Glazing contractors need a walk-behind, battery-driven vacuum lifting robot. It fetches heavy panes from a rack or a stack, carries them through a building and holds them in the frame while one or two people fix them. Today that takes six people, or a crane that can't get indoors.

The buyer runs a fleet and pays for its repairs. Wearing parts must be cheap, adjustable or replaceable with hand tools, and standard wherever the trade sells them. The machines work on building sites, in rain and dust, on floors that are level but not clean. They must turn on the spot in corridors and charge from an ordinary 230 V socket. One failed pump or hose must not drop a pane. Vacuum lifting falls under EN 13155.

About 150 machines a year will be built.

| Need | Target or limit |
|---|---|
| Load | 600 kg close in; 300 kg at full reach or turned to the side |
| Pane ahead of the machine's front, at full reach | at least 1,150 mm |
| Height of the grip's centre, pane upright | at least 3,000 mm |
| Pane attitudes | lying flat to leaning back 25°; 90° to either side; full turn in its own plane |
| Fine placing, machine standing | 150 mm up, 80 mm sideways |
| Stability on a level floor | stands with 1.25 times each rated load |
| Width, gripping frame aside | at most 1,000 mm |
| Mass | at most 1,200 kg |
| Anything taken off by hand for transport | at most 15 kg apiece |
| Travel, unladen | at least 4 km/h |
| Supply | 24 V; motors running together at most 3,000 W |
| Build cost | at most €20,000 |

# The design

**Tipping decides the layout**

The pane hangs ahead of the front wheels, so the front axle is the tipping line. The cup faces stand 900 mm ahead of it with the boom level and in, and 1,600 mm at full reach. That gives 600 × 0.90 = 540 kg m and 300 × 1.60 = 480 kg m. The two ratings load the machine almost equally, which suits a boom that changes its length.

Mass goes to the tail: batteries, steel slabs beside them, thick plates underneath and a solid column. The last part of it comes off for transport: 18 steel plates of about 10 kg on two rods. They give 179 kg × 1.155 m = 207 kg m.

| Choice | Taken | Rejected, and why |
|---|---|---|
| Reach | telescopic boom, 700 mm stroke | fixed long boom: 600 kg would always hang at 1.60 m, 960 kg m |
| Power for five motions | one 2.2 kW pump, five cylinders | five electric screws: five motors and drives to buy and repair |
| Tilt | cylinder, rocker and link | cylinder straight on a crank: over 124° its lever falls to cos 62° = 0.47 at both ends |
| Steering, slewing, pane rotation | by hand, with index pins on the last two | motors: more cost for moves made a few times per pane |
| Structure | welded plate and tube | castings: patterns to pay for at 150 a year |

**Lifting and reaching**

The pane's moment about the boom pivot is 5,886 N × 1.835 m = 10.8 kN m; boom and head add an estimated 3 kN m. A 55 mm cylinder gives 49.9 kN at 210 bar. Its lever is 444 mm with the boom level (22 kN m), 373 mm at −23° (18.6 kN m) and 288 mm at +65° (14.4 kN m). At +65° only 300 kg is allowed, at full reach, where the pane needs 4.1 kN m. The piston keeps 10 mm of oil under it with the boom right down, so its pressure always tells the load.

The pump delivers 5 l/min: 5 × 210 / 600 = 1.75 kW of oil power. Pump and travel motor together are rated at 3,700 W, so the control lets only one run.

The telescope's cylinder has a 35 mm rod. Taken as bare rod over its 1,642 mm extended length, it buckles at 56.6 kN. A 180 bar port relief holds its thrust to 35.3 kN.

The outer box slides over a fixed inner beam on greased acetal pads. At full reach the loaded pads stand only 195 mm apart. The pane alone puts 2,943 × 1,494 / 195 = 22.5 kN on a 50 × 50 mm pad, or 9 MPa. Stainless shims behind the pads take up tube tolerance and wear.

The cheeks that join the boom to pivot and lift cylinder are 15 mm S355. Their throat is estimated at 220 MPa at the rated load, still to be tested.

**From a flat stack to an upright frame**

The worst tilting moment comes with the fine lift up and the pane leaning forward: 5,886 × 0.685 = 4.0 kN m, plus about 0.4 for the head. The 60 mm cylinder gives 59.4 kN. Through rocker and link its lever is 86 mm at the lower end (5.1 kN m) and 78 mm at the upper end (4.6 kN m). At the upper end the pane needs only 3.6 kN m, as it then stands nearly upright or leans back.

Two crescent plates carry the head. Between their tips a guide frame slews on two pins. Two upright chromed bars in it guide 190 mm of fine lift, and two cross bars 90 mm of side shift. The fine lift's 32 mm cylinder gives 16.9 kN for 5.9 kN of pane.

**Holding glass when a hose fails**

Four 360 mm cups form two circuits, each with its own pump, tank and valve, and each serving a diagonal pair. At the alarm level of −0.60 bar a cup pulls 101,800 mm² × 0.06 MPa = 6.1 kN. An upright pane hangs by friction. At an assumed 0.5, four cups hold 12.2 kN against 5.9 kN, and one pair holds 6.1 kN. That is almost no reserve, so it needs trials on wet and dirty glass. Cup makers reckon with only 0.2 to 0.3 on wet glass: at 0.25 a pair holds 3.05 kN, not twice 300 kg, so wet panes need a lower limit in the control or a ledge under the pane, neither yet worked out. On site each circuit must hold twice the load: panes over 300 kg need four more cups, on the hub's free arms, adding about 36 kg. They come with each machine as a kit, which the model leaves out: arms, holders and cups like the first four, with bolts, hoses and push-in tees that join each cup to its neighbour's circuit. The pendant is set to four cups or eight, and at four the control allows 300 kg. The setting falls back to four at each start, but the control can't see the cups: wrongly set to eight, it would allow 600 kg on four, and one failed hose could drop the pane. That stays open: the control needs a sensor that tells it whether the extra cups are on. With the kit on, all eight must sit on the clockwise side of their arms, or neighbouring lips touch. The valves stay put without power, and a 9 V cell backs up the alarm.

**Wheels for corridors**

A bought transaxle, rated for 2,000 kg, carries the front. Its 1,500 W motor gives 1,500 × 0.95 / 6.17 rad/s = 231 N m, or 1.0 kN at the tyres, at 5 km/h. Two close rear wheels turn 90° each way under the tiller. At 70° the machine drives round a point 912 / tan 70° = 332 mm from the middle of its front axle, close to one front wheel. At 90° it pivots about the middle, but the differential then gives no turning force and it must be pushed. Swing-out legs carry rollers 13 mm above the floor, which catch a sideways lean.

**Making 150 a year**

Flat plate needs no tooling, and tabs and notches locate some of it for welding. Bores that must line up are finished after welding.

| Pieces | Material | Process |
|---|---|---|
| Chassis, column, boom cheeks, crescents | S355 | laser or flame cut, welded, painted |
| Beam, sliding box, tiller, legs, yoke arms | S355 hollow section | sawn, drilled |
| Rear box, chain tray, brackets | S235 | laser cut, folded |
| Hubs, bosses, kingpin, spindle | S355 | turned |
| Boom and head pins, guide bars | 42CrMo4 | ground, hard chromed |
| Slide blocks | aluminium 6061-T6 | milled |
| Wear pads | acetal | milled, turned |
| Cover | ASA | vacuum formed with 3° of draft, routed |

Bought: transaxle, wheels, cylinders, power unit, valves, taper roller bearings, lined bushes, cups, vacuum sets, batteries, controllers and tiller head.

**Hoses across six joints**

Hoses rise beside the column into an energy chain on the boom's left side. Two 24 mm wrapped looms go on to the head. They loop round the tilt hub, then stand in an arch laid out at 96 mm radius, four loom diameters, which takes up fine lift and slew.

**Assembly and repair**

The chassis comes first, then ballast, batteries and counterweights, so that the machine can't tip when the head goes on. Steering, axle, hydraulics and electrics follow, then boom, head, yoke and cover. The steering bearings sit in a cartridge screwed under the deck. Most pins come out after one cap is unscrewed, and bushes press out. To change the batteries, the weights, tie rods, lid and clamp come off.

**Check against the brief**

| Target | Verdict |
|---|---|
| 600 / 300 kg | cylinder forces met; structure to be proof tested |
| Reach 1,150 mm | met: 1,305 mm ahead of the towing eyes, boom level |
| Height 3,000 mm | met: 3,306 mm with 300 kg, at full reach, legs out, boom and fine lift fully up |
| Attitudes: flat to 25° back, 90° each side | met with the boom level and run out to 55 mm short of its end: 94° down, 30° back, 90° each side, endless rotation |
| Fine placing 150 and 80 mm | met: 190 and 90 mm |
| 1.25 times the load | estimated 1.40 close in (1.34 with eight cups) and 1.27 at full reach (with eight 1.27 − 36 × 1.60 / 480 = 1.15, not met, so the control counts the extra four as load once the boom runs out, and they come off for a full 300 kg), pane upright; these, a pane leaning forward and the load at the side are to be tested; leaning forward at full reach, fine lift up, it would be only 1.27 × 480 / (300 × 1.655) = 1.23, so once the boom runs out the control takes the fine lift as up and stops the cups 1,600 mm ahead of the axle: the boom then stands up to 55 mm in, and 1.27 × 480 / (300 × 1.60) = 1.27 |
| Width 1,000 mm | met: 890 mm over the tyres, legs folded |
| Mass 1,200 kg | to be weighed: the parts add up to roughly 1,150 kg, as specified, or 1,190 kg with eight cups |
| Loose pieces 15 kg | met: about 10 kg |
| Travel 4 km/h | met: 5 km/h |
| Supply 24 V, 3,000 W | met: 24 V; 2,200 + 2 × 60 = 2,320 W rated together |
| Turn on the spot; 230 V charging | turning: not met under power, only driven about one front wheel, to be tested in a corridor; charging met, charger on board. Is that turn enough for the buyer, or is a motor per front wheel worth its price? |
| One vacuum failure; EN 13155 | not met above 300 kg with four cups, nor on wet glass at a friction of 0.25; on dry glass up to there, and with eight, to be tested |
| €20,000 | not costed; plate weldments, hand-turned axes and catalogue parts serve it, but the parts list must be priced before release |
| Rain and dust | not shown: control box, charger and pendant are IP65, but fuses, contactor and motor controllers sit under a cover with an open slot; they need a sealed box or a passed spray and dust test |
| Wearing parts | most pads adjust by shims and grub screws, bearings and all bushes but the two turned slew bushes are catalogue parts; prices, and changing bushes with hand tools, still to be shown |

Trade-offs I accept, all but the last:
- The full load needs a level floor: the forward margin is an estimated 5° to 8°.
- The steering axis near the tail leaves little backward margin with the boom high and short, so the control limits boom angle.
- The control counts on no more than 3 kN from a leg. Its 45 mm pin then bears 3,000 × 516 / 8,946 = 173 MPa; at 35 mm it would be 368, above the steel's yield. The thick pin takes a socket 90 mm wide and 12.5 mm of plate round its weld, 10 mm beside the stop's slot. The leg's 40 × 40 × 3 mm tube bears more: 3,000 × 388 / 4,660 = 250 MPa at its mitre, and more toward the pin. Its welds have to be worked out, and its wall thickened if they fall short.
- With the boom low and in, the lower cups would meet the front wheels before the tilt's end, so the control stops them.
- Slewed fully right with the fine lift high, the looms press against the frame. The rear edges of its top plate and uprights are rounded to 5 mm, as a cut edge would bite into the wrap; a separate guard has no room, with 3 mm between frame and crescents. The wrap still needs watching, or a hose may wear through. This one I don't accept yet: the arch has to be laid out anew, clear of the frame.

The model below can't turn on the spot under power: a motor for each front wheel, with its controller, mounting and price, has still to be worked out. It isn't released until the turn is settled with the buyer and the other open points above are closed.

design.py (build123d, millimetres) builds the pieces and their assembly, and ends with product, the parts list, where each made piece names the folder of its shop programs. Part 1 of 6:

FILE: design.py
"""600 glazing robot: walk-behind, 24 V, hydraulic boom, four-cup vacuum yoke. Forward is +x, the front axle is x = 0."""

import math
from functools import cache

from build123d import *


# Chassis
SIDE_Y, SIDE_T, SIDE_TOP = 222, 10, 400
BAY_Y = SIDE_Y - SIDE_T
BULKHEAD_X, BULKHEAD_T, BODY_TOP = -955, 20, 790
TAIL_X, BOX_T, BOX_BEND, BOX_TOP = -1329, 10, 16, 602
FLOOR_Z, FLOOR_T, FLOOR_FRONT = 240, 20, -180
DECK_Z, DECK_T, STEP_X, CROSS_X = 325, 15, -700, -580
FLOOR_TOP, DECK_TOP = FLOOR_Z + FLOOR_T, DECK_Z + DECK_T
BUMPER_X, BUMPER_Y, BUMPER_Z, BUMPER_H, BUMPER_T = 243, 420, 204, 93, 8
BUMPER_LINE = [(-BUMPER_Y, 0), (-200, 0, 20), (0, 26, 1000), (200, 0, 20), (BUMPER_Y, 0)]
EYE_Y = 216
COLUMN_Y, COLUMN_T, COLUMN_REAR, COLUMN_FRONT = 60, 15, -884, -770
BOX_SCREWS = [(BULKHEAD_X - BULKHEAD_T / 2, z) for z in (335, 588)]
WEIGHTS, WEIGHT_T, TIE_RODS = 18, 20, [(-70, 700), (70, 700)]
TIE_ROD_D, TIE_ROD_L, TIE_SHANK_L, TIE_RELIEF, TOMMY_HOLE = 20, 390, 345, (13, 3), (8, 325)  # lengths from its shoulder
HAND_SLOT, BOX_LID_T, BOX_LID_LIP = (0, 752, 85, 25), 4, 3
BOX_LID_SCREWS = [(x, side * (SIDE_Y + BOX_T / 2)) for x in (-1270, -1070) for side in (-1, 1)]
BOX_VENTS = [(side * y, *slot) for side in (-1, 1) for y, *slot in ((170, 400, 10, 90), (137, 587, 86, 10))]  # 17 cm2 low and 17 cm2 high
BOX_DRAINS, PANEL_HOLE_D = [(-1308, -192), (-1308, 192)], 22
BOX_FLOOR_T, BELLY_T, WHEEL_SWING_R, LOBE_FRONT = 25, 55, 188, -610
KEEL_T, KEEL_SWING_R, KEEL_BOLTS = 70, 215, [(x, y) for x in (-1270, -1160) for y in (-95, 95)]
BALLAST_T, BALLAST_SCREW, BALLAST_FEET = 65, (-1030, 565), (-1200, -1030)
TAIL_Z, TAIL_HOUSING, TAIL_FRONT_T, TAIL_FOOT_T, TAIL_WAY_Y, TAIL_SCREW_Y = 577, (160, 48, 50), 6, 8, 36, 71
INLET_D, TAIL_GLAND_D, EARTH_RING_T, CABLE_WAY = 24, 16, 0.8, (-133, TAIL_Z, 50, 30)
BOX_CABLES = [(-121, 579, 9), (-135, 579, 9), (-147, TAIL_Z, 7), (-128, 569, 7)]  # plus, minus, mains and stop, where they pass the bulkhead
WEB_X, WEB_T, CORD_WAY, CORD_CLAMP_Z = -785, 8, (0, 905, 52, 24), 765
HOSE_CLAMP_Z, HOSE_CLAMP_SCREWS = 772, (-810, -792)

# Cover: a dome about an upright through its apex, with shoulders turned about a cross axis
COVER_T, COVER_REAR, COVER_HEM = 5, BULKHEAD_X + 1, [(-960, 346), (-400, 298)]
APEX_X, CROWN_R, NOSE_X, NOSE_R, NOSE_LEAN = -880, 1716, 263, 110, 12
SHOULDER_AXIS, SHOULDER_ARC = (-830, -1084), (338, 372, 615)
FLANK, SKIRT_Y = [(238, 200), (204, 850)], 231  # 3 degrees of draft, and a flat skirt for the screws to seat on
CHANNEL_TOP, CHANNEL_R, ARCH, ARCH_STEP = 700, 1800, (-12, 225, 232), 1
COVER_SLOT = [(-990, -80), (-745, -80, 15), (-715, -53, 15), (-522, -53, 52), (-522, 53, 52), (-715, 53, 15), (-745, 80, 15), (-790, 80, 12),
              (-815, 122, 20), (-990, 122)]
COVER_WINDOW = [(-898, 658, 11), (-734, 654, 11), (-744, 750, 11), (-898, 758, 11)]
RECESS, RECESS_FLOOR, RECESS_SLOPE = (-903, -729, -137, -2, 14), 8, 28  # round the window; its floor stands this far off the gauge panel
NOSE_SCREW, FLANK_SCREW, COVER_PAD_T, COVER_TAB_L = (156, 316), (-265, 335), 4, 43

# Wheels and steering
TYRE_D, TYRE_W, WIDTH, TREAD_BLOCKS = 450, 205, 890, 38
AXLE_Z, TRACK_Y, HUB_Y = TYRE_D / 2, (WIDTH - TYRE_W) / 2, 335
STUD_CIRCLE, HUB_PILOT = 112, 67  # 5 x 112 wheel mounting
SADDLE_Z, SADDLE_BOLTS = AXLE_Z + 37, [(x, y) for y in (-180, 180) for x in (-45, 45)]
MOTOR_AT = (-88, 88)
STEER_X, REAR_D, REAR_W, REAR_Y = -912, 300, 100, 90
STEER_BEARING, HEAD_TUBE_D, HEAD_TUBE_BORE, KINGPIN_D = (40, 68, 19), 80, 56, 55  # bearings 32008
HEAD_TUBE_L, SEAL_B, SEAL_ROOM, SEAL_SLEEVE_L, HEAD_FLANGE_D, HEAD_FLANGE_T, HEAD_BEVEL, DECK_TONGUE = 158, 8, 9, 10, 150, 10, 7, 45
HEAD_FLANGE_BORE = HEAD_TUBE_D + 0.3
HEAD_SCREWS, HEAD_DRAINS, HEAD_DRAIN_D = [(x, y) for x in (-50, 50) for y in (-32, 32)], [(28, -48), (28, 48)], 9
REAR_AXLE_D, REAR_HUB_BORE, REAR_HUB_L, AXLE_WASHER_T = 40, 35, 96, 4
STEER_BOLT_Z, STEER_BOLT_HOLE, POST_Z, POST_TOP = 545, 10.2, 575, 975
POST_SOCKET_A, POST_SOCKET_L, SPIGOT_D = 50, 80, 34
TUBE_DRAIN_D, POST_DRAIN_Z, LEG_DRAIN_BACK = 6, 9, 6  # drains, from the low ends of the post and the stabiliser legs
TILLER_AT, TILLER_DROP = (-1185, 895), 60
TILLER_LINE = [(0, -28), (0, 90), (-76, 165), (-76, 295)]
TILLER_HEAD_Z, TILLER_SCREWS, TILLER_STOP = 1145, (14, 34), (12, 52)
TILLER_TUBE, SQUARE_TUBE, TILLER_BOSS_D, TILLER_BOSS_L, TILLER_BORE = (50, 30, 3), (40, 40, 3), 24, 34.6, 12.2
TILLER_HOOK, TILLER_SWITCH_AT, SWITCH_D, SWITCH_GAP = (36, 18), (15, 40), 12, 2
TILLER_SPRING_WIRE, TILLER_SPRING_D, TILLER_SPRING_FREE, TILLER_SPRING_L, TILLER_LUG_T = 3, 22, 135, 185, 5
STABILISER_AT, STABILISER_Z, STABILISER_LINE = (-385, 260), 218, [(-22, -35), (128, -35), (480, -172)]
STABILISER_PIN_D, STABILISER_STOP_D, STABILISER_STOP_R, SECTOR_T, STOP_PLAY = 45, 12, 39, 15, 0.8
SOCKET_B, SOCKET_Y, SOCKET_H, STABILISER_FLOAT = 90, (SIDE_Y - STABILISER_AT[1], 52), 72, 0.5
SOCKET_BOLTS, LOCK_R, LOCK_LUG_Z, LOCK_INDEX = [(x, z) for x in (-34, 34) for z in (14, 58)], 78, 1, (12, 20, 20)
LEG_SWITCH_AT, SWITCH_TAB_Z, SWITCH_TAB_T = (58, -10), 4, 8  # ahead of the pivot and outward from it
SIDE_WAY = (STABILISER_AT[0] + LEG_SWITCH_AT[0], 286, 12, 12)  # for the switch's lead

# Boom: u along it from its pivot, w square to it
PIVOT, BOOM_ANGLE, BOOM_LIMITS = (-935, 1288), -8.5, (-23, 65)
PIN_D, TILT_PIN_D, CAP_D, CAP_T = 30, 40, 45, 5
PIN_PLAY, BUSH_WALL, BUSH_PRESS, CUP_PRESS = 0.06, 2, 0.06, 0.06  # play of pins, and interference of bushes and bearing cups
BUSH_D, TILT_BUSH_D = PIN_D + 2 * BUSH_WALL, TILT_PIN_D + 2 * BUSH_WALL
THRUST_WASHER_T, END_FLOAT, EYE_PLAY = 2.5, 0.3, 4  # each side of a hub, and beside a ram's eye in all
BOOM_W, BEAM_H, BEAM_B, BEAM_WALL, BEAM_U = 92, 120, 80, 8, (-60, 1056)
SLEEVE_H, SLEEVE_B, SLEEVE_WALL, SLEEVE_U, REAR_MITRE, NOSE_MITRE = 160, 100, 8, (84, 1043), -11, 30
SLEEVE_TOP, SLEEVE_BOTTOM = BOOM_W + SLEEVE_H / 2, BOOM_W - SLEEVE_H / 2
CHEEK_T, LUG_T, LIFT_PIN, LIFT_FOOT = 15, 10, (430, -122), (-662, 215)
CHEEK_Y, CHEEK_THROAT = BEAM_B / 2 + CHEEK_T, (145, 38, 56)
CHEEK_HEEL = (90, -95, 55)  # deepens the cheek's neck between the column's cheeks
CHEEK_TIE_AT, CHEEK_TIE_D, CHEEK_TIE_L = (-80, 205), 25, 2 * CHEEK_Y + 3
REACH, REACH_PINS, ROLLER_AT, ROLLER_D = 700, ((100, 220), (1042, 220)), (982, 197), 44
PUCK_D, PUCK_DISC_T, PAD_PLAY, PAD_B, SHIM_B, SHIM_T = 40, 2, 0.2, 64, 62, 1
PAD_PLATE_SCREWS = [(90 + 92 * i + 21 * j, 152 - 60 * j) for j in range(3) for i in range(3) if (i, j) != (1, 1)]
NIPPLE_AT = (202, BOOM_W)
PAD_ADJUSTERS = [(NIPPLE_AT[0] + a - b / 3, BOOM_W + b) for a in (-32, 32) for b in (-24, 24)]
REAR_PAD_U, TOP_PAD_SCREWS, LOW_PAD_SCREWS = 146, [(a, b) for a in (-34, 34) for b in (-22, 22)], [(-34, -8), (-34, 8)]
REAR_PAD_A, KEEPER_T, PAD_FRAME, NOSE_KEEPER = 50, 8, (86, 66), (10, 44)
NOSE_PAD_U, NOSE_PAD_L, NOSE_PAD_SCREWS = {"top": 1041, "low": 962, "side": 992}, 70, [(-18, 0), (18, 0)]
NOSE_PAD_HOLE, NOSE_PAD_BORE, NOSE_PAD_SEAT, FERRULE_RIM, BUTTON_HOLE = 9, 14, 3, 1.5, 30
TRACK_U, TRACK_T, TRACK_SCREWS = (230, 1004), 3, (250, 490, 730, 930)
CHAIN_Y, CHAIN_H, CHAIN_W, CHAIN_U, CHAIN_PITCH = (62, 192), 30, (18, 98), (-80, 335, 835), 36
CHAIN_SCREWS_Y, ANCHOR_W = (78, 176), 34

# Tilt linkage; the crank pin is given in the head's frame, the rest in the boom's
TILT_AT, TILT_LIMITS, TILT_FOOT = (1205, 56), (-94, 30), (150, -24)
ROCKER_AT, ROCKER_L, LINK_L, CRANK_PIN, CRANK_T, CRANK_Y = (1134, 56), 168, 144, (79, -59), 12, 70

# Head: from the tilt pin, cups upright
CRESCENT_Y, CRESCENT_T, CRESCENT_CENTRE, CRESCENT_R = 145, 15, (325, 170), (298, 387)
CRESCENT_SLOT, SLOT_FIRST, SLOT_PITCH, SLOTS = (72, 46), 126.7, 16.3, (0, 1, 2, 3, 4, 6, 7)
SLEW_X, CROSS_Z, CROSS_T, THRUST_T = 248, (-182, 502), 20, 4
SLEW_PIN_D, SLEW_PIN_L, SLEW_SEAT_D, SLEW_FLOAT, SLEW_STOP_D, SLEW_STOP_R = 25, 40, 32, 0.3, 16, 42
SLEW_PILOT, SLEW_BUSH_L, SLEW_SHIM_T, SLEW_SWITCH_Y = 6, 29, 3, -115
SLEW_INDEX, YOKE_INDEX, INDEX_R, INDEX_PLAY = (16, 24, 22), (12, 20, 20), 66, 0.5  # plungers: pin and stroke, thread, its length
SLEW_PULL, YOKE_PULL, INDEX_HOLE_D = SLEW_INDEX[0], YOKE_INDEX[0], SLEW_INDEX[0] + INDEX_PLAY
FRAME_Z = (CROSS_Z[0] + CROSS_T + THRUST_T, CROSS_Z[1] - THRUST_T - SLEW_SHIM_T - CROSS_T)
FRAME_Y, UPRIGHT_T, BAR_X, BAR_Y, RAM_Y = 135, 12, 233, 97, -48
FINE_LIFT, SIDE_SHIFT, SPINDLE_Z, CROSS_BAR_X, CROSS_BAR_Z = 190, 90, 78, 322, 134
BLOCK_H, BLOCK_REAR, BLOCK_FRONT, BLOCK_NOSE_Y = 110, 205, 350, 65
BLOCK_IN = CROSS_BAR_Z - BLOCK_H / 2
TIE_SCREWS_Y, SHIFT_RAM_X, SHIFT_RAM_A, SHIFT_RAM_FEET = (-16, 16), 339, 34, [(-25, y) for y in (-45, 0, 45)]
CARRIAGE_X, CARRIAGE_Y, CARRIAGE_T, CARRIAGE_H = 378, 122, 10, 316
CARRIAGE_SCREW_AT = (55, 125)
HOUSING_X, HOUSING_D, DISC_X, DISC_T, DISC_D, UNION_STAY_Y = (358, 422), 96, 424, 12, 156, 66
SPINDLE_BEARING, HOUSING_BORE, SPINDLE_BORE, SEAL_RING_T = (50, 80, 20), 68, 25, 0.5  # bearings 32010
ARM_X, ARM_A, ARM_WALL, ARM_R, ARM_BOLTS = 472, 50, 4, (64, 625), (90, 135)
STAR_T, STAR_B, STAR_R, STAR_ARMS, STAR_ROOT_R, STAR_EDGE = 30, 40, 158, 8, 6, 3
STAR_X = ARM_X + ARM_A / 2 - ARM_WALL - STAR_T
SPINDLE_NECK_D, SPINDLE_SPIGOT_D, SPINDLE_BEVEL, STAR_PLAY = 62, 50, 7, 0.1
HOLDER_R, HOLDER_A, HOLDER_L, STEM_OFFSET, STEM_BOSS = 580, 60, 70, 47, (437, 507)
HOLDER_STEP, HOLDER_HOLE_D, HOLDER_NUT = 100, 8.4, (20, 8, 12)
STEM_D, STEM_COLLAR_D, SPRING_WIRE, SPRING_D, SPRING_FREE = 20, 25, 3.2, 33, 82
STEM_BOSS_D, STEM_KEY_D, STEM_KEY_L, STEM_KEY_X = 34, 6, 10, 15  # a grooved pin in a keyway keeps each cup from twisting its hose
CUP_D, CUP_X, CUP_BACK_X, CUP_FLOAT, CUP_PORT_R = 360, 630, 575, 20, 100

# Two looms in spiral wrap lead from the energy chain to the slide; each holds one vacuum circuit and one pair of oil hoses
LOOM_D, LOOM_PITCH, LOOM_Y, LOOM_CLAMP, LOOM_LUG_T = 24, 32, 112, (30, 62, 36), 10
LOOM_BRACKET_AT, LOOM_BRACKET_T, LOOM_BRACKET_SCREWS = (955, 30), 6, [(-12, 28), (12, 28)]
LOOM_LEAN = 25
LOOM_LUGS, LOOM_LOOP_R, SLIDE_CLAMP_AT = [(12, 150, 0), (0, 237, LOOM_LEAN)], 3 * LOOM_D, (73, 19)
LOOM_ARCH_R, LOOM_ARCH_Z = 4 * LOOM_D, 450
LEAD_CLIP_AT, SLIDE_CLAMP_HOLE = (84, 413), 14

# Hydraulics
OIL_BAR, RELIEF_BAR, OIL_FLOW, PAYLOAD = 210, 230, 5, 600  # bar, litres a minute, kg
LIFT_BORE, REACH_BORE, TILT_BORE, FINE_BORE, SHIFT_BORE, FINE_BARREL_D = 55, 50, 60, 32, 25, 42
LIFT_ROD, REACH_ROD, TILT_ROD, FINE_PIPE_D = 35, 35, 30, 6
REACH_BARS = (170, 180)  # a port relief valve keeps the reach ram's long rod from buckling
LIFT_RESERVE = 10  # oil under the lift piston with the boom right down, so that its pressure always tells the load

# Traction
AXLE_WATTS, AXLE_RATIO, AXLE_YIELD, AXLE_OVERLOAD, TOP_SPEED = 1500, 30, 0.95, 2.5, 5  # km/h

# Under the cover
BATTERY, BATTERY_PAD_T = (168, 306, 211), 12
BATTERY_X = [(TAIL_X + BOX_T + BULKHEAD_X - BULKHEAD_T + side * BATTERY[0]) / 2 for side in (-1, 1)]
POWER_UNIT_X, POWER_UNIT_FEET = -470, [(x, y) for x in (-78, 78) for y in (5, 45)]
VALVE_X, VALVE_FEET, VALVE_PITCH = -275, [(x, y) for x in (-25, 25) for y in (-140, 140)], 50
TANKS, TANK_FEET = [(-890, 142), (-765, 142)], [(-50, -50), (50, 50), (-50, 50), (50, -50)]
PUMPS, PUMP_FEET = [(-640, 150), (-640, -150)], [(-40, -40), (40, 40), (-40, 40), (40, -40)]
CHARGER_AT, CHARGER_FEET = (-830, -145), [(x, y) for x in (-105, 105) for y in (-40, 40)]
PANEL_T, PANEL_SCREWS = 8, [(x, z) for z in (530, 636) for x in (-860, -790)]
CONTROLLERS, CONTROLLER_FEET = [(-685, 468), (-860, 468)], [(x, y) for x in (-68, 68) for y in (-44, 44)]
CONTACTOR_AT, BRANCH_AT, FUSE_AT, SMALL_FEET = (-825, 582), (-868, 582), (-912, 582), [(0, -32), (0, 32)]
CONTROL_BOX_AT, CONTROL_BOX, BOX_FEET = (-685, 578), (150, 110, 50), [(-83, -35), (83, 35), (-83, 35), (83, -35)]
BOARD, BOARD_T, BOARD_CORNER, BOARD_Z, BOARD_SCREWS = (126, 102), 1.6, 3, 9, [(x, y) for x in (-56, 56) for y in (-38, 38)]
GLAND_X, GLAND_Z, PLUG_Y, UPPER_PLUG_X = range(-57, 58, 19), (22, 38), 27, (-43, -19, 19, 42, 0)
GLAND_D = (8, 6, 7, 7, 8, 6, 9, 5, 5, 5, 7, 6)  # seven in the lower row, five in the upper
CELL_PLUG_AT = (40, -44)
LID_SCREWS = [(x, y) for x in (-69, 69) for y in (-49, 49)]
GAUGE_X, GAUGE_SLOPE, GAUGE_KNEE, GAUGES, ISOLATOR_AT = (-912, -722), 56, (-115, 760), [(-860, 40), (-855, 94)], (-785, 66)
ALARM_AT = (-803, 104)
PENDANT_AT, PENDANT_LEAN, PENDANT = (-842, -155, 915), 26, (40, 140, 195)
TILT_SENSOR_Y, TILT_SENSOR_FEET, SLOPE_SENSOR_AT = 100, [(-28, 0), (28, 0)], (-265, -183)
CELL_AT, CELL = (0, -28), (56, 30, 21)

# ISO screws and nuts by size
CLEAR = {3: 3.4, 4: 4.5, 5: 5.5, 6: 6.6, 8: 9, 10: 11, 12: 13.5, 16: 17.5}
PITCH = {3: 0.5, 4: 0.7, 5: 0.8, 6: 1, 8: 1.25, 10: 1.5, 12: 1.75, 16: 2, 20: 2.5}
FLATS = {6: 10, 8: 13, 10: 16, 12: 18, 16: 24, 20: 30}
KEY = {3: 2.5, 4: 3, 5: 4, 6: 5, 8: 6, 10: 8, 12: 10}
SOCKET_HEAD = {3: 5.5, 4: 7, 5: 8.5, 6: 10, 8: 13, 10: 16, 12: 18}
BUTTON_HEAD = {5: 9.5, 6: 10.5, 8: 14, 10: 17.5}
COUNTERSINK = {5: 11.2, 10: 22.4}
HEX_HEAD = {8: 5.3, 10: 6.4, 12: 7.5}
NUT_H = {8: 6.8, 10: 8.4, 12: 10.8, 16: 14.8, 20: 18}
WASHER = {12: (13, 24, 2.5), 16: (17, 30, 3), 20: (21, 37, 3)}

FINE = 1.5  # pitch of the fine threads

CUT = Mode.SUBTRACT
X, Y, Z = Vector(1, 0, 0), Vector(0, 1, 0), Vector(0, 0, 1)
SIDES = (-1, 1)  # right, left


# ---------------------------------------------------------------- Kinematics

def swung(point, degrees):
    return Vector(*point).rotate(Axis.Z, degrees)


def heading(a, b):
    return math.degrees(math.atan2(b.Y - a.Y, b.X - a.X))


def lift_length(boom_angle):
    return (Vector(*PIVOT) + swung(LIFT_PIN, boom_angle) - Vector(*LIFT_FOOT)).length


def linkage(tilt):
    """The knee pin and the crank pin, in the boom's frame, at a tilt from the boom's line."""
    rocker, crank = Vector(*ROCKER_AT), Vector(*TILT_AT) + swung(CRANK_PIN, tilt)
    span = (crank - rocker).length
    spread = math.degrees(math.acos((ROCKER_L**2 + span**2 - LINK_L**2) / (2 * ROCKER_L * span)))
    return rocker + swung((ROCKER_L, 0), heading(rocker, crank) - spread), crank


def tilt_length(tilt):
    return (linkage(tilt)[0] - Vector(*TILT_FOOT)).length


LIFT_ENDS, TILT_ENDS = [lift_length(a) for a in BOOM_LIMITS], [tilt_length(a) for a in TILT_LIMITS]
KNEE, CRANK = linkage(-BOOM_ANGLE)


# ---------------------------------------------------------------- Sketches and features

def outline(*corners):
    """A face through corners (x, y) or (x, y, radius)."""
    points, runs = [Vector(c[0], c[1]) for c in corners], []
    for k, (p, corner) in enumerate(zip(points, corners)):
        back, on = (points[k - 1] - p).normalized(), (points[(k + 1) % len(points)] - p).normalized()
        radius, half = corner[2] if len(corner) > 2 else 0, math.radians(back.get_angle(on)) / 2
        reach = radius / math.tan(half)
        runs.append((p + back * reach, p + (back + on).normalized() * (radius / math.sin(half) - radius), p + on * reach) if radius else (p,))
    edges = [Edge.make_three_point_arc(*run) for run in runs if len(run) == 3]
    edges += [Edge.make_line(a[-1], b[0]) for a, b in zip(runs, runs[1:] + runs[:1]) if (a[-1] - b[0]).length > 1e-6]
    face = Face(Wire.combine(edges)[0])
    return face if face.normal_at().Z > 0 else -face


def oblong(x0, x1, y0, y1, radius=0):
    return outline((x0, y0, radius), (x1, y0, radius), (x1, y1, radius), (x0, y1, radius))


def around(*circles):
    """A face whose edge runs anticlockwise round circles (x, y, radius): 0 is a corner, a negative radius a hollow."""
    spans = []
    for a, b in zip(circles, circles[1:] + circles[:1]):
        p, q = Vector(*a[:2]), Vector(*b[:2])
        out = swung((1, 0), heading(p, q) - math.degrees(math.acos((a[2] - b[2]) / (q - p).length)))
        spans.append((p + out * a[2], q + out * b[2]))
    edges = [Edge.make_line(*span) for span in spans]
    edges += [Edge.make_tangent_arc(a[1], a[1] - a[0], b[0]) for a, b in zip(spans, spans[1:] + spans[:1]) if (a[1] - b[0]).length > 1e-6]
    face = Face(Wire.combine(edges)[0])
    return face if face.normal_at().Z > 0 else -face


def folded(line, thickness):
    """The section of a bent sheet: its underside runs through line, (x, y) or (x, y, inside radius), and the metal lies to the left."""
    points, under, upper = [Vector(*p[:2]) for p in line], [], []
    ways = [(b - a).normalized() for a, b in zip(points, points[1:])]
    for p, corner, before, after in zip(points, line, ways[:1] + ways, ways + ways[-1:]):
        radius, left = corner[2] if len(corner) > 2 else 0, before.cross(after).Z > 0
        q = p + Z.cross(before + after) * (thickness / (1 + before.dot(after)))
        under.append((p.X, p.Y, radius and radius + thickness * left))
        upper.append((q.X, q.Y, radius and radius + thickness * (not left)))
    return outline(*under, *upper[::-1])


def pierce(diameter, *centres):
    """Round holes in the open sketch."""
    with Locations(*centres):
        Circle(diameter / 2, mode=CUT)


def stop_slot(radius, pin_d, start, end):
    """A curved slot in the open sketch, wide for its stop pin but ending close to it."""
    short = math.degrees((STOP_PLAY / 2 - 0.1) / radius)
    SlotArc(Edge.make_circle(radius, start_angle=start + short, end_angle=end - short), pin_d + STOP_PLAY, mode=CUT)


def cable_way(x, y, width, height, inset=0):
    a, b = width / 2 - inset, height / 2 - inset
    return oblong(x - a, x + a, y - b, y + b, min(a, b))


def block(x0, x1, y0, y1, z0, z1, radius=0, mode=Mode.ADD):
    """A block on the open part, with its upright edges rounded."""
    extrude(Pos(0, 0, z0) * oblong(x0, x1, y0, y1, radius), z1 - z0, mode=mode)


def stud(diameter, start, way, length, mode=Mode.ADD):
    """A round boss on the open part."""
    add(Solid.make_cylinder(diameter / 2, length, Plane(start, z_dir=way)), mode=mode)


def drill(diameter, starts, way, depth, countersink=0):
    """Holes in the open part."""
    tools = [Solid.make_cylinder(diameter / 2, depth, Plane(p, z_dir=way)) for p in starts]
    tools += [Solid.make_cone(countersink / 2, diameter / 2, (countersink - diameter) / 2, Plane(p, z_dir=way)) for p in starts if countersink]
    add(tools, mode=CUT)


def spin(*profile, mode=Mode.ADD):
    """A body of revolution about z on the open part, through corners (radius, z) or (radius, z, fillet)."""
    revolve(Plane.XZ * outline(*profile), Axis.Z, mode=mode)


def six_sided(flats):
    return outline(*[tuple(swung((flats / math.sqrt(3), 0), 60 * k))[:2] for k in range(6)])


def hexagon(flats, z0, z1, mode=Mode.ADD):
    extrude(Pos(0, 0, z0) * six_sided(flats), z1 - z0, mode=mode)


def plate(face, thickness, *holes):
    """A flat plate on z = 0; holes are (diameter, centres)."""
    with BuildPart() as part:
        with BuildSketch():
            add(face)
            for diameter, centres in holes:
                pierce(diameter, *centres)
        extrude(amount=thickness)
    return part.part


def ring(outside, bore, length, edge=0.5):
    """A turned ring on z = 0 with its edges chamfered."""
    with BuildPart() as part:
        spin((bore / 2, 0), (outside / 2, 0), (outside / 2, length), (bore / 2, length))
        if edge:
            chamfer([e for e in part.edges().filter_by(GeomType.CIRCLE)], edge)
    return part.part


def hollow_section(width, height, wall, z0, z1, mitres=(0, 0)):
    """A length of rectangular tube along z on the open part; each mitre leans its cut along x."""
    x, y = width / 2, height / 2
    tube = oblong(-x, x, -y, y, 2 * wall) - oblong(wall - x, x - wall, wall - y, y - wall, wall)
    extrude(Pos(0, 0, z0 - 2 * width) * tube, z1 - z0 + 4 * width)
    for z, mitre, keep in zip((z0, z1), mitres, (Keep.TOP, Keep.BOTTOM)):
        split(bisect_by=Plane((0, 0, z), z_dir=Z.rotate(Axis.Y, -mitre)), keep=keep)


def legs(line):
    """Start, heading, length and both mitres of each leg of a mitred tube along line."""
    points = [Vector(*p) for p in line]
    ways = [heading(a, b) for a, b in zip(points, points[1:])]
    turns = [0, *[(b - a) / 2 for a, b in zip(ways, ways[1:])], 0]
    return [(a, way, (b - a).length, (turns[k], -turns[k + 1])) for k, (a, b, way) in enumerate(zip(points, points[1:], ways))]


TILLER_LEGS, STABILISER_LEGS = legs(TILLER_LINE), legs(STABILISER_LINE)


# ---------------------------------------------------------------- Standard parts

def named(part, order_name):
    part.label = order_name
    return part


@cache
def screw(kind, d, length):
    with BuildPart() as part:
        spin((0, 0), (d / 2, 0), (d / 2, 0.5 - length), (d / 2 - 0.5, -length), (0, -length))
        if kind == "ISO4017":
            hexagon(FLATS[d], 0, HEX_HEAD[d])
        elif kind == "ISO4762":
            spin((0, 0), (SOCKET_HEAD[d] / 2, 0), (SOCKET_HEAD[d] / 2, 0.9 * d), (SOCKET_HEAD[d] / 2 - 0.1 * d, d), (0, d))
            hexagon(KEY[d], 0.45 * d, d, CUT)
        elif kind == "ISO7380":
            r = BUTTON_HEAD[d] / 2
            spin((0, 0), (r, 0), (r, 0.1 * d), (0.85 * r, 0.32 * d), (0.5 * r, 0.55 * d), (0, 0.55 * d))
            hexagon(0.6 * d, 0.2 * d, 0.55 * d, CUT)
        elif kind == "ISO10642":
            spin((0, 0), (1.12 * d, 0), (d / 2, -0.62 * d), (0, -0.62 * d))
            hexagon(0.6 * d, -0.4 * d, 0, CUT)
        else:
            hexagon(d / 2, -0.4 * d, 0, CUT)
    return named(part.part, f"{kind} M{d}x{length}")


@cache
def nut(d, locking=False, pitch=None):
    with BuildPart() as part:
        hexagon(FLATS[d], 0, NUT_H[d])
        if locking:
            stud(0.94 * FLATS[d], (0, 0, NUT_H[d]), Z, 0.3 * d)
        drill(d, [(0, 0, 0)], Z, 2 * d)
    return named(part.part, f"{'ISO10511' if locking else 'ISO4032'} M{d}" + f"x{pitch}" * bool(pitch))


def washer(d):
    bore, outside, thickness = WASHER[d]
    return named(ring(outside, bore, thickness, 0), f"ISO7089 M{d}")


def round_bar(d, length, edge=1):
    with BuildPart() as part:
        spin((0, 0), (d / 2 - edge, 0), (d / 2, edge), (d / 2, length - edge), (d / 2 - edge, length), (0, length))
    return part.part


def shoulder_screw(d, length, thread, reach, head, height):
    """ISO 7379; z = 0 is where the thread leaves the shoulder."""
    with BuildPart() as part:
        spin((0, -reach), (thread / 2, -reach), (thread / 2, 0), (d / 2 - 0.02, 0), (d / 2 - 0.02, length), (head / 2, length),
             (head / 2, length + height), (0, length + height))
        hexagon(d / 2, length + height / 2, length + height, CUT)
    return part.part


def grooved_pin(d, length):
    """Drawn at the size over its ridges."""
    return round_bar(d + 0.06, length, d / 10)


def grommet(way, wall, *cables):
    """Lines a cable way, or seals it round cables (x, y, diameter); its flange lies under z = 0."""
    with BuildPart() as part:
        extrude(cable_way(0, 0, *way[2:], -1.6 if cables else -0.04), wall + 1)
        extrude(cable_way(0, 0, *way[2:], -3), -2)
        for x, y, d in cables:
            drill(d, [(x - way[0], way[1] - y, -2)], Z, wall + 3)
        if not cables:
            extrude(cable_way(0, 0, *way[2:], 2.5), wall + 1, both=True, mode=CUT)
    return part.part


def bush(bore, length):
    return named(ring(bore + 2 * BUSH_WALL + BUSH_PRESS, bore, length, 0.6),
                 f"wrapped bush ISO 3547, {bore} x {bore + 2 * BUSH_WALL} x {length}, steel-backed PTFE")


def taper_bearing(bore, outside, width, cone):
    """The cone with its rollers, or the cup; the cone's large end is at z = 0."""
    big, small = outside / 2 - 3, outside / 2 - 7
    with BuildPart() as part:
        if cone:
            spin((bore / 2, 0), (bore / 2 + 7, 0), (bore / 2 + 7, 1), (big - 0.1, 1), (small - 0.1, width - 1), (bore / 2, width - 1))
        else:
            spin((big, 1), (outside / 2, 1), (outside / 2, width), (small, width), (small, width - 1))
    return part.part


def bearing_housing(outside, bore, length, bearing, seal=0):
    """A tube with a seat for the bearing's cup at each end, deeper by the room for a seal."""
    r, (_, seat, width) = outside / 2, bearing
    seat -= CUP_PRESS
    half = [(bore / 2, width + seal), (seat / 2, width + seal), (seat / 2, 1), (seat / 2 + 1, 0), (r - 1, 0), (r, 1)]
    with BuildPart() as part:
        spin(*half, *[(radius, length - z) for radius, z in half[::-1]])
    return part.part


def shaft_seal(shaft, seat, width):
    r, case = shaft / 2, seat / 2
    with BuildPart() as part:
        spin((r + 0.5, 0), (case, 0), (case, width), (case - 1.5, width), (case - 1.5, 2), (r + 2.5, 2), (r + 2.5, width - 1), (r + 0.8, width - 1), (r, width - 3))
    return part.part


def seal_ring(bore, outside):
    """Clamped to a taper bearing's cone at z = 0; its rim runs on the cup's face."""
    flat, rim = bore / 2 + 9, outside / 2 - 1
    with BuildPart() as part:
        spin((bore / 2, -SEAL_RING_T), (flat, -SEAL_RING_T), (rim, 0.3), (rim, 0.95), (rim - 0.6, 0.95), (rim - 0.6, 0.7), (flat, 0), (bore / 2, 0))
    return part.part


def thrust_washer(pin_d, outside):
    return ring(outside, pin_d + 0.1, THRUST_WASHER_T, 0)


def hub_length(fork):
    """A welded fork is up to 2 off its size; the thrust washers are chosen to suit it."""
    return fork - 2 * (THRUST_WASHER_T + END_FLOAT)


def proximity_switch():
    """Its sensing face is at z = 0."""
    with BuildPart() as part:
        spin((0, 0), (SWITCH_D / 2, 0), (SWITCH_D / 2, 40), (4, 42), (4, 50), (0, 50))
    return part.part


def switch_nut():
    with BuildPart() as part:
        hexagon(17, 0, 4)
        drill(SWITCH_D, [(0, 0, 0)], Z, 4)
    return part.part


def lock_nut(d, outside, height):
    """A slotted locking nut of the KM series."""
    with BuildPart() as part:
        spin((d / 2, 0), (d / 2 + 5, 0), (outside / 2, 2), (outside / 2, height), (d / 2, height))
        with PolarLocations(outside / 2, 4):
            Box(5, 6, 3 * height, mode=CUT)
    return part.part


def make_star_knob(length):
    with BuildPart() as part:
        with BuildSketch(Plane.XY.offset(14)):
            Circle(22)
            with PolarLocations(25, 6):
                Circle(7, mode=CUT)
        extrude(amount=12)
        stud(18, (0, 0, 0), Z, 14)
        stud(8, (0, 0, 0), -Z, length)
    return part.part


def plunger_body(d, thread_d, reach):
    with BuildPart() as part:
        hexagon(thread_d + 3, 0, 10)
        stud(thread_d, (0, 0, -reach), Z, reach + 2 * d)
        drill(d + 0.05, [(0, 0, -reach)], Z, reach + 2 * d)
        drill(d + 3, [(0, 0, -8)], Z, d + 4)
    return part.part


def plunger_pin(d, _, reach, crank=0):
    """With a knob, or with a longer stem, a crank toward +x and a grip along -y."""
    r, tip, neck = d / 2, -reach - d, 2 * d
    top = [(r + 1, neck), (r + 1, neck + 44), (0, neck + 44)] if crank else [(r + 3, neck), (r + 3, neck + 10), (d + 1, neck + 14), (d + 1, neck + 22, 3), (0, neck + 22)]
    with BuildPart() as part:
        spin((0, tip), (r - 1, tip), (r, tip + 1), (r, -8), (r + 1.4, -8), (r + 1.4, -4), (r, -4), (r, neck), *top)
        if crank:
            stud(10, (0, 0, neck + 36), X, crank)
            stud(20, (crank, 8, neck + 36), -Y, 90)
    return part.part


# ---------------------------------------------------------------- Chassis, one weldment

def make_side_plate():
    edge = outline((BULKHEAD_X, 260), (-330, BUMPER_Z, 200), (-36, BUMPER_Z, 5), (-36, 260, 30), (36, 260, 30), (36, BUMPER_Z, 5), (BUMPER_X, BUMPER_Z),
                   (BUMPER_X, 294), (165, 294, 10), (95, 372, 20), (-300, SIDE_TOP), (BULKHEAD_X, SIDE_TOP))
    return plate(edge, SIDE_T, (6, [FLANK_SCREW]), (10, about((STABILISER_AT[0], STABILISER_Z), SOCKET_BOLTS)), (SIDE_WAY[2], [SIDE_WAY[:2]]))


def shoulder_section(half, low):
    """The body's cross section from the height low upward, on the open sketch."""
    y, z, radius = SHOULDER_ARC
    add(oblong(-half, half, low, BODY_TOP))
    for side in SIDES:
        with Locations((side * y, z)):
            Circle(radius, mode=Mode.INTERSECT)


def make_bulkhead():
    with BuildPart() as part:
        with BuildSketch() as sketch:
            shoulder_section(SIDE_Y, 260)
            fillet(sketch.vertices().group_by(Axis.Y)[-1], 30)
            pierce(16, *TIE_RODS)
            add(cable_way(*CABLE_WAY), mode=CUT)  # for the battery and mains cables
            add(outline((-195, 250), (195, 250), (170, DECK_Z, 15), (-170, DECK_Z, 15)), mode=CUT)  # the rear wheels swing here
            add(oblong(-DECK_TONGUE - 0.2, DECK_TONGUE + 0.2, DECK_Z - 1, DECK_TOP), mode=CUT)  # for the deck's tongue
        extrude(amount=BULKHEAD_T)
        for side in SIDES:
            drill(6, [(side * SIDE_Y, z, BULKHEAD_T / 2) for _, z in BOX_SCREWS], -side * X, 18)
    return part.part


BOX_LINE = [(-SIDE_Y - BOX_T, BULKHEAD_X - TAIL_X), (-SIDE_Y - BOX_T, 0, BOX_BEND), (SIDE_Y + BOX_T, 0, BOX_BEND), (SIDE_Y + BOX_T, BULKHEAD_X - TAIL_X)]


def make_rear_box():
    """x is across the robot, y is height, z runs forward from the tail."""
    length = BULKHEAD_X - TAIL_X
    with BuildPart() as part:
        extrude(Plane.XZ.offset(-BOX_TOP) * folded(BOX_LINE, BOX_T), BOX_TOP - 260)
        extrude(Plane.YZ * outline((250, -1), (296, -1), (296, 30), (260, length), (250, length)), 300, both=True, mode=CUT)
        drill(CLEAR[6], [(-300, z, x - TAIL_X) for x, z in BOX_SCREWS], X, 600)
        drill(CLEAR[10], [(-300, BALLAST_SCREW[1], BALLAST_SCREW[0] - TAIL_X)], X, 600)
        for d, y in ((TAIL_GLAND_D, TAIL_WAY_Y), (5, TAIL_SCREW_Y)):  # for the tail housing and its glands
            drill(d, [(side * y, TAIL_Z, 0) for side in SIDES], Z, BOX_T)
        drill(6, [(0, TAIL_Z, 0)], Z, BOX_T)  # earth screw, on a spot that is masked from the coat
        for slot in BOX_VENTS:  # air enters low, rises behind the ballast and leaves with the batteries' gas; IEC 62485-2 asks 13 cm2 each way
            extrude(cable_way(*slot), BOX_T, mode=CUT)
        drill(5, [(y, BOX_TOP, x - TAIL_X) for x, y in BOX_LID_SCREWS], -Y, 16)
    return part.part


def make_box_lid():
    # Keeps rain and the counterweights off the batteries' posts
    rear, front, y, corner = TAIL_X - BOX_LID_LIP, BULKHEAD_X - BULKHEAD_T, SIDE_Y + BOX_T + BOX_LID_LIP, BOX_BEND + BOX_T + BOX_LID_LIP
    with BuildPart() as part:
        extrude(outline((rear, -y, corner), (front, -y), (front, y), (rear, y, corner)), BOX_LID_T)
        drill(CLEAR[5], [(*p, BOX_LID_T) for p in BOX_LID_SCREWS], -Z, BOX_LID_T, COUNTERSINK[5])
    return part.part


BALLAST_BOLTS = [(x, side * (SIDE_Y - BALLAST_T / 2)) for x in BALLAST_FEET for side in SIDES]


def make_box_floor():
    # Carries the batteries and the fixed ballast, and drains at its rear corners
    rear, front = TAIL_X + BOX_T, BULKHEAD_X - BULKHEAD_T
    edge = outline((rear, -SIDE_Y, BOX_BEND), (front, -SIDE_Y), (front, SIDE_Y), (rear, SIDE_Y, BOX_BEND))
    return plate(edge, BOX_FLOOR_T, (CLEAR[10], BALLAST_BOLTS + BOX_DRAINS))


def make_belly_plate():
    # Ballast under the box, clear of its welds, and cut away where the rear wheels swing
    rear, front, y = TAIL_X + BOX_T + 7, BULKHEAD_X - BULKHEAD_T - 7, SIDE_Y - 7
    edge = outline((rear, -175, 20), (-1200, -y, 40), (front, -y, 5), (front, y, 5), (-1200, y, 40), (rear, 175, 20))
    with BuildPart() as part:
        add(plate(edge, BELLY_T, (CLEAR[10], BALLAST_BOLTS), (2 * WHEEL_SWING_R, [(STEER_X, 0)])))
        drill(12, [(*p, 0) for p in KEEL_BOLTS], Z, 28)
    return part.part


def make_keel_plate():
    # More ballast, bolted under the belly plate: the robot stands with 1.25 times its rated load at full reach
    rear, front = TAIL_X + BOX_T + 7, -1060
    edge = outline((rear, -135, 20), (front, -165, 5), (front, 165, 5), (rear, 135, 20))
    return plate(edge, KEEL_T, (CLEAR[12], KEEL_BOLTS), (2 * KEEL_SWING_R, [(STEER_X, 0)]))


def about(centre, offsets):
    return [(centre[0] + x, centre[1] + y) for x, y in offsets]


def make_floor():
    # Tapped for power unit, valves, pumps and slope sensor; the column's cheeks reach down through its notch, and water drains there
    taps, y = about((POWER_UNIT_X, 0), POWER_UNIT_FEET) + about((VALVE_X, 0), VALVE_FEET), COLUMN_Y + COLUMN_T
    edge = outline((STEP_X, -BAY_Y), (FLOOR_FRONT, -BAY_Y), (FLOOR_FRONT, BAY_Y), (STEP_X, BAY_Y), (STEP_X, y), (LOBE_FRONT, y), (LOBE_FRONT, -y), (STEP_X, -y))
    return plate(edge, FLOOR_T, (8, taps), (6, [p for c in PUMPS for p in about(c, PUMP_FEET)]), (5, about(SLOPE_SENSOR_AT, TILT_SENSOR_FEET)))


def make_deck():
    # Carries the head tube, the reservoirs and the charger, and drains the well between the column's cheeks
    taps, axis = [p for c in TANKS for p in about(c, TANK_FEET)] + about(CHARGER_AT, CHARGER_FEET), (STEER_X, 0)
    half = [(STEP_X, BAY_Y), (BULKHEAD_X, BAY_Y), (BULKHEAD_X, DECK_TONGUE), (BULKHEAD_X - BULKHEAD_T, DECK_TONGUE)]
    return plate(outline(*half, *[(x, -y) for x, y in half[::-1]]), DECK_T, (6, taps), (HEAD_TUBE_D + 1, [axis]), (10, about(axis, HEAD_SCREWS)),
                 (HEAD_DRAIN_D, about(axis, HEAD_DRAINS)))


def make_step_plate():
    return plate(oblong(-BAY_Y, BAY_Y, FLOOR_Z, DECK_Z), SIDE_T)


def make_cross_plate():
    # Takes the lift ram's thrust into the sides
    edge = outline((-BAY_Y, FLOOR_TOP), (BAY_Y, FLOOR_TOP), (BAY_Y, SIDE_TOP), (-BAY_Y, SIDE_TOP))
    return plate(edge, SIDE_T, (50, [(0, 320)]))


def make_saddle_pad():
    # The axle is bolted up against it
    return plate(outline((-65, -25, 10), (65, -25, 10), (65, BAY_Y - 180), (-65, BAY_Y - 180)), 15, (10, [(x, 0) for x, _ in SADDLE_BOLTS[:2]]))


def make_column_cheek():
    edge = around((BULKHEAD_X, DECK_TOP, 0), (STEP_X, DECK_TOP, 0), (*LIFT_FOOT, LIFT_FOOT[0] - STEP_X), (LOBE_FRONT, FLOOR_Z, 0), (LOBE_FRONT, FLOOR_TOP, 0),
                  (CROSS_X, FLOOR_TOP, 0), (CROSS_X, SIDE_TOP, 0), (COLUMN_FRONT + 100, 530, -100), (COLUMN_FRONT - 420, 1010, 420), (*PIVOT, 48),
                  (COLUMN_REAR - 330, 1000, -330), (COLUMN_REAR - 60, 560, -60), (BULKHEAD_X, 480, 0))
    taps = [tuple(p)[::2] for p in HOLSTER_SCREWS] + [(x, HOSE_CLAMP_Z) for x in HOSE_CLAMP_SCREWS]
    return plate(edge, COLUMN_T, (PIN_D, [PIVOT, LIFT_FOOT]), (8, PANEL_SCREWS), (6, taps))

def make_column_core():
    # The column's spine between the cheeks, solid so that it is ballast too; the tiller's cord runs up its step
    rear, foot, step = STEER_X + 50, STEP_X - 12, WEB_X - 30
    return plate(outline((rear, DECK_TOP), (foot, DECK_TOP), (foot, 530, 10), (WEB_X, 530, 10), (WEB_X, 870), (step, 870, 10), (step, 1020, 10), (rear, 1020, 10)),
                 2 * COLUMN_Y)


def make_column_web():
    return plate(oblong(-COLUMN_Y, COLUMN_Y, 545, 1020) - cable_way(*CORD_WAY), WEB_T, (6, [(0, CORD_CLAMP_Z)]))


def make_pivot_boss():
    return ring(60, PIN_D, 25, 1)


def make_head_tube():
    # Seats for the two steering bearings and their seals; it is bored with its flange on, and screwed under the deck
    return bearing_housing(HEAD_TUBE_D, HEAD_TUBE_BORE, HEAD_TUBE_L, STEER_BEARING, SEAL_ROOM)


def make_head_flange():
    # Bears up against the deck on a bare face: it is welded to the tube from below, in the bevel of its bore
    bore, rim = HEAD_FLANGE_BORE / 2, HEAD_FLANGE_D / 2
    with BuildPart() as part:
        spin((bore + HEAD_BEVEL, 0), (rim, 0), (rim, HEAD_FLANGE_T), (bore, HEAD_FLANGE_T), (bore, HEAD_BEVEL))
        drill(HEAD_DRAIN_D, [(*p, 0) for p in HEAD_DRAINS], Z, HEAD_FLANGE_T)
        drill(CLEAR[10], [(*p, 0) for p in HEAD_SCREWS], Z, HEAD_FLANGE_T, COUNTERSINK[10])
    return part.part


def make_bumper():
    with BuildPart() as part:
        extrude(Plane.XZ.offset(-BUMPER_H) * folded(BUMPER_LINE, BUMPER_T), BUMPER_H)
    return part.part


def make_tow_eye():
    return plate(around((0, -40, 0), (20, 0, 24), (0, 40, 0)), SIDE_T, (22, [(20, 0)]))


def make_cover_tab():
    # Holds the nose of the cover
    return plate(oblong(-14, COVER_TAB_L, -14, 14, 4), 6, (6, [(0, 0)]))


def make_stabiliser_socket():
    """The origin is the pivot, y points outward, and the back is bolted to the chassis side"""
    with BuildPart() as part:
        block(-SOCKET_B / 2, SOCKET_B / 2, *SOCKET_Y, 0, SOCKET_H)
        drill(STABILISER_PIN_D, [(0, 0, 0)], Z, SOCKET_H)
        drill(STABILISER_STOP_D, [(0, STABILISER_STOP_R, 0)], Z, 28)
        drill(CLEAR[10], [(x, SOCKET_Y[1], z) for x, z in SOCKET_BOLTS], -Y, SOCKET_Y[1] - SOCKET_Y[0])
    return part.part


def make_stabiliser_lug():
    # Holds the plunger that locks the leg
    return plate(outline((-15, SOCKET_Y[1]), (15, SOCKET_Y[1]), (15, LOCK_R + 15, 10), (-15, LOCK_R + 15, 10)), LOCK_INDEX[2], (LOCK_INDEX[1], [(0, LOCK_R)]))


def make_switch_tab():
    # Holds the switch over the sector's leading edge, which it sees only with the leg swung out
    x = LEG_SWITCH_AT[0]
    return plate(outline((SOCKET_B / 2, -12), (x + 14, -12, 6), (x + 14, 12, 6), (SOCKET_B / 2, 12)), SWITCH_TAB_T, (SWITCH_D, [(x, 0)]))


GAUGE_LINE = [(COLUMN_Y + COLUMN_T + GAUGE_KNEE[0], 0), (0, 0, 4), tuple(swung((132, 0), GAUGE_SLOPE))[:2]]


def make_gauge_panel():
    """z = 0 is the top of the shelf, and z runs down; x runs outward from the knee, y along the robot."""
    face = Plane((0, 0, 0), x_dir=X.rotate(Axis.Y, -GAUGE_SLOPE), z_dir=Z.rotate(Axis.Y, -GAUGE_SLOPE))
    with BuildPart() as part:
        extrude(Plane.XZ.offset(GAUGE_X[0]) * folded(GAUGE_LINE, 3), GAUGE_X[1] - GAUGE_X[0])
        drill(40.5, [face.from_local_coords((down, -x, -1)) for x, down in GAUGES], face.z_dir, 5)
        drill(PANEL_HOLE_D + 0.5, [face.from_local_coords((down, -x, -1)) for x, down in (ISOLATOR_AT, ALARM_AT)], face.z_dir, 5)
    return part.part


# ---------------------------------------------------------------- Weights and cover

def make_counterweight():
    # Slides onto the two tie rods, which stand fast in the bulkhead, so that a loose plate can't topple
    with BuildPart() as part:
        with BuildSketch() as sketch:
            shoulder_section(SIDE_Y + BOX_T, BOX_TOP + BOX_LID_T)
            fillet(sketch.vertices().group_by(Axis.Y)[-1], 30)
            add(cable_way(*HAND_SLOT), mode=CUT)
            pierce(TIE_ROD_D + 2, *TIE_RODS)
        extrude(amount=WEIGHT_T)
    return part.part


def make_tie_rod():
    """z = 0 is its shoulder, on the bulkhead; M16 at both ends."""
    # A bar through the cross hole tightens it, and takes it out again to change the batteries
    r, (relief, width) = TIE_ROD_D / 2, TIE_RELIEF
    with BuildPart() as part:
        spin((0, -BULKHEAD_T), (6.5, -BULKHEAD_T), (8, 1.5 - BULKHEAD_T), (8, -width), (relief / 2, -width), (relief / 2, 0), (r, 0), (r, TIE_SHANK_L - 2),
             (8, TIE_SHANK_L), (8, TIE_ROD_L - 1.5), (6.5, TIE_ROD_L), (0, TIE_ROD_L))
        drill(TOMMY_HOLE[0], [(0, -r, TOMMY_HOLE[1])], Y, TIE_ROD_D)
    return part.part


BATTERY_Z = DECK_Z + BOX_FLOOR_T
CLAMP_X, CLAMP_Z = sum(BATTERY_X) / 2, BATTERY_Z + BATTERY[2] + 2 * BATTERY_PAD_T / 3


def make_ballast_slab():
    # Fixed ballast on each side of the batteries
    rear, front, top = TAIL_X + BOX_T + BOX_BEND, BULKHEAD_X - BULKHEAD_T - 6, BOX_TOP - 3
    edge = outline((rear, BATTERY_Z, 10), (front, BATTERY_Z, 10), (front, top, 5), (CLAMP_X + 33, top, 5), (CLAMP_X + 33, CLAMP_Z, 5),
                   (CLAMP_X - 33, CLAMP_Z, 5), (CLAMP_X - 33, top, 5), (rear, top, 5))
    with BuildPart() as part:
        extrude(edge, BALLAST_T)
        drill(10, [(x, BATTERY_Z, BALLAST_T / 2) for x in BALLAST_FEET], Y, 28)
        drill(8, [(CLAMP_X, CLAMP_Z, BALLAST_T / 2)], -Y, 24)
        drill(10, [(*BALLAST_SCREW, 0)], Z, 24)
        drill(10, [(*BALLAST_SCREW, BALLAST_T)], -Z, 24)
    return part.part


def make_battery_clamp():
    # Holds both batteries down through a foam strip, which takes up their tolerance
    return plate(oblong(-25, 25, -210, 210, 6), 6, (CLEAR[8], [(0, s * (SIDE_Y - BALLAST_T / 2)) for s in SIDES]))


def dome(top, radius, nose_x, inset):
    """The crown, the nose's round and its leaning face, turned about the upright through the apex."""
    centre, out = Vector(0, top - radius), swung((1, 0), NOSE_LEAN)
    along = out.dot(Vector(nose_x - APEX_X, COVER_HEM[1][1]) - centre) - NOSE_R
    knuckle = centre + out * along + Z.cross(out) * math.sqrt((radius - NOSE_R) ** 2 - along**2)
    brow, chin = centre + (knuckle - centre).normalized() * (radius - inset), knuckle + out * (NOSE_R - inset)
    with BuildPart() as part:
        with BuildSketch(Plane.XZ):
            with BuildLine():
                RadiusArc((0, top - inset), brow, radius - inset)
                RadiusArc(brow, chin, NOSE_R - inset)
                Polyline(chin, (chin.X + (chin.Y - 200) * math.tan(math.radians(NOSE_LEAN)), 200), (0, 200), (0, top - inset))
            make_face()
        revolve(axis=Axis.Z)
    return Pos(APEX_X, 0, 0) * Rot(0, 0, 180) * part.part


def flanks(inset):
    """On the open part: cuts it back to the cover's sides."""
    extrude(Plane.YZ * outline(*[(w - inset, h) for w, h in FLANK], *[(inset - w, h) for w, h in FLANK[::-1]]), 1200, both=True, mode=Mode.INTERSECT)


@cache
def hood(inset, ease=0):
    """The cover's solid form, inset from its outer skin. Inset by the wall it is the forming tool, eased at the edges where the sheet runs thick."""
    axis, (y, z, radius) = Axis((SHOULDER_AXIS[0], 0, SHOULDER_AXIS[1]), Y), SHOULDER_ARC
    with BuildSketch(Plane.YZ.offset(SHOULDER_AXIS[0])) as shoulders:
        add(oblong(-350, 350, 150, 850))
        for side in SIDES:
            with Locations((side * y, z)):
                Circle(radius - inset, mode=Mode.INTERSECT)
    with BuildPart() as arches:
        with BuildSketch(Plane.XZ):
            with Locations(ARCH[:2]):
                Circle(ARCH[2] - inset - ease)
            add(oblong(-300, 300, 200, 700), mode=Mode.INTERSECT)
        extrude(amount=260, both=True)
        flanks(inset + ARCH_STEP)
        fillet(arches.edges().filter_by(GeomType.LINE, reverse=True), 20 - inset)
        block(-450, 450, -110, 110, 0, 900, mode=CUT)
    with BuildPart() as channel:
        loft([Pos(0, 0, h) * oblong(-a - inset, a + inset, -b - inset, b + inset, r + inset)
              for h, a, b, r in ((200, 468, 36, 9), (850, 490, 58, 16))], ruled=True)
        add(dome(CHANNEL_TOP, CHANNEL_R, NOSE_X - 25, inset), mode=CUT)
        fillet([e for e in channel.edges().filter_by(GeomType.BSPLINE) if e.center().Z > 210 and e.bounding_box().max.Z < CHANNEL_TOP], 8 + inset)
    with BuildPart() as recess:
        panel, (x0, x1, low, high, corner) = Plane((0, *GAUGE_KNEE), x_dir=X, z_dir=Z.rotate(Axis.X, GAUGE_SLOPE)), RECESS
        slope = math.radians(RECESS_SLOPE)
        loft([panel.offset(RECESS_FLOOR - inset + rise) * oblong(x0 - out, x1 + out, low - out, high + out, corner + out)
              for rise in (0, 25) for out in [inset * math.tan(slope / 2) + rise / math.tan(slope)]], ruled=True)
    with BuildPart() as part:
        revolve(shoulders.sketch.rotate(axis, -8), axis, 56)
        add(dome(BODY_TOP, CROWN_R, NOSE_X, inset), mode=Mode.INTERSECT)
        fillet([e for e in part.edges().filter_by(GeomType.BSPLINE) if e.center().X > -900 and e.center().Z > 215 and abs(e.center().Y) > 60], 40 - inset)
        skin = part.part.faces()
        add(channel.part, mode=CUT)
        fillet([e for e in part.edges(Select.LAST) if e.center().Z > 215 and min(face.distance_to(e.center()) for face in skin) < 0.01], 15 - inset + ease)
        flanks(inset)
        fillet([e for e in part.edges(Select.LAST).filter_by(GeomType.BSPLINE) if e.length > 600], 20 - inset)
        add(arches.part)
        add(recess.part, mode=CUT)
    return part.part
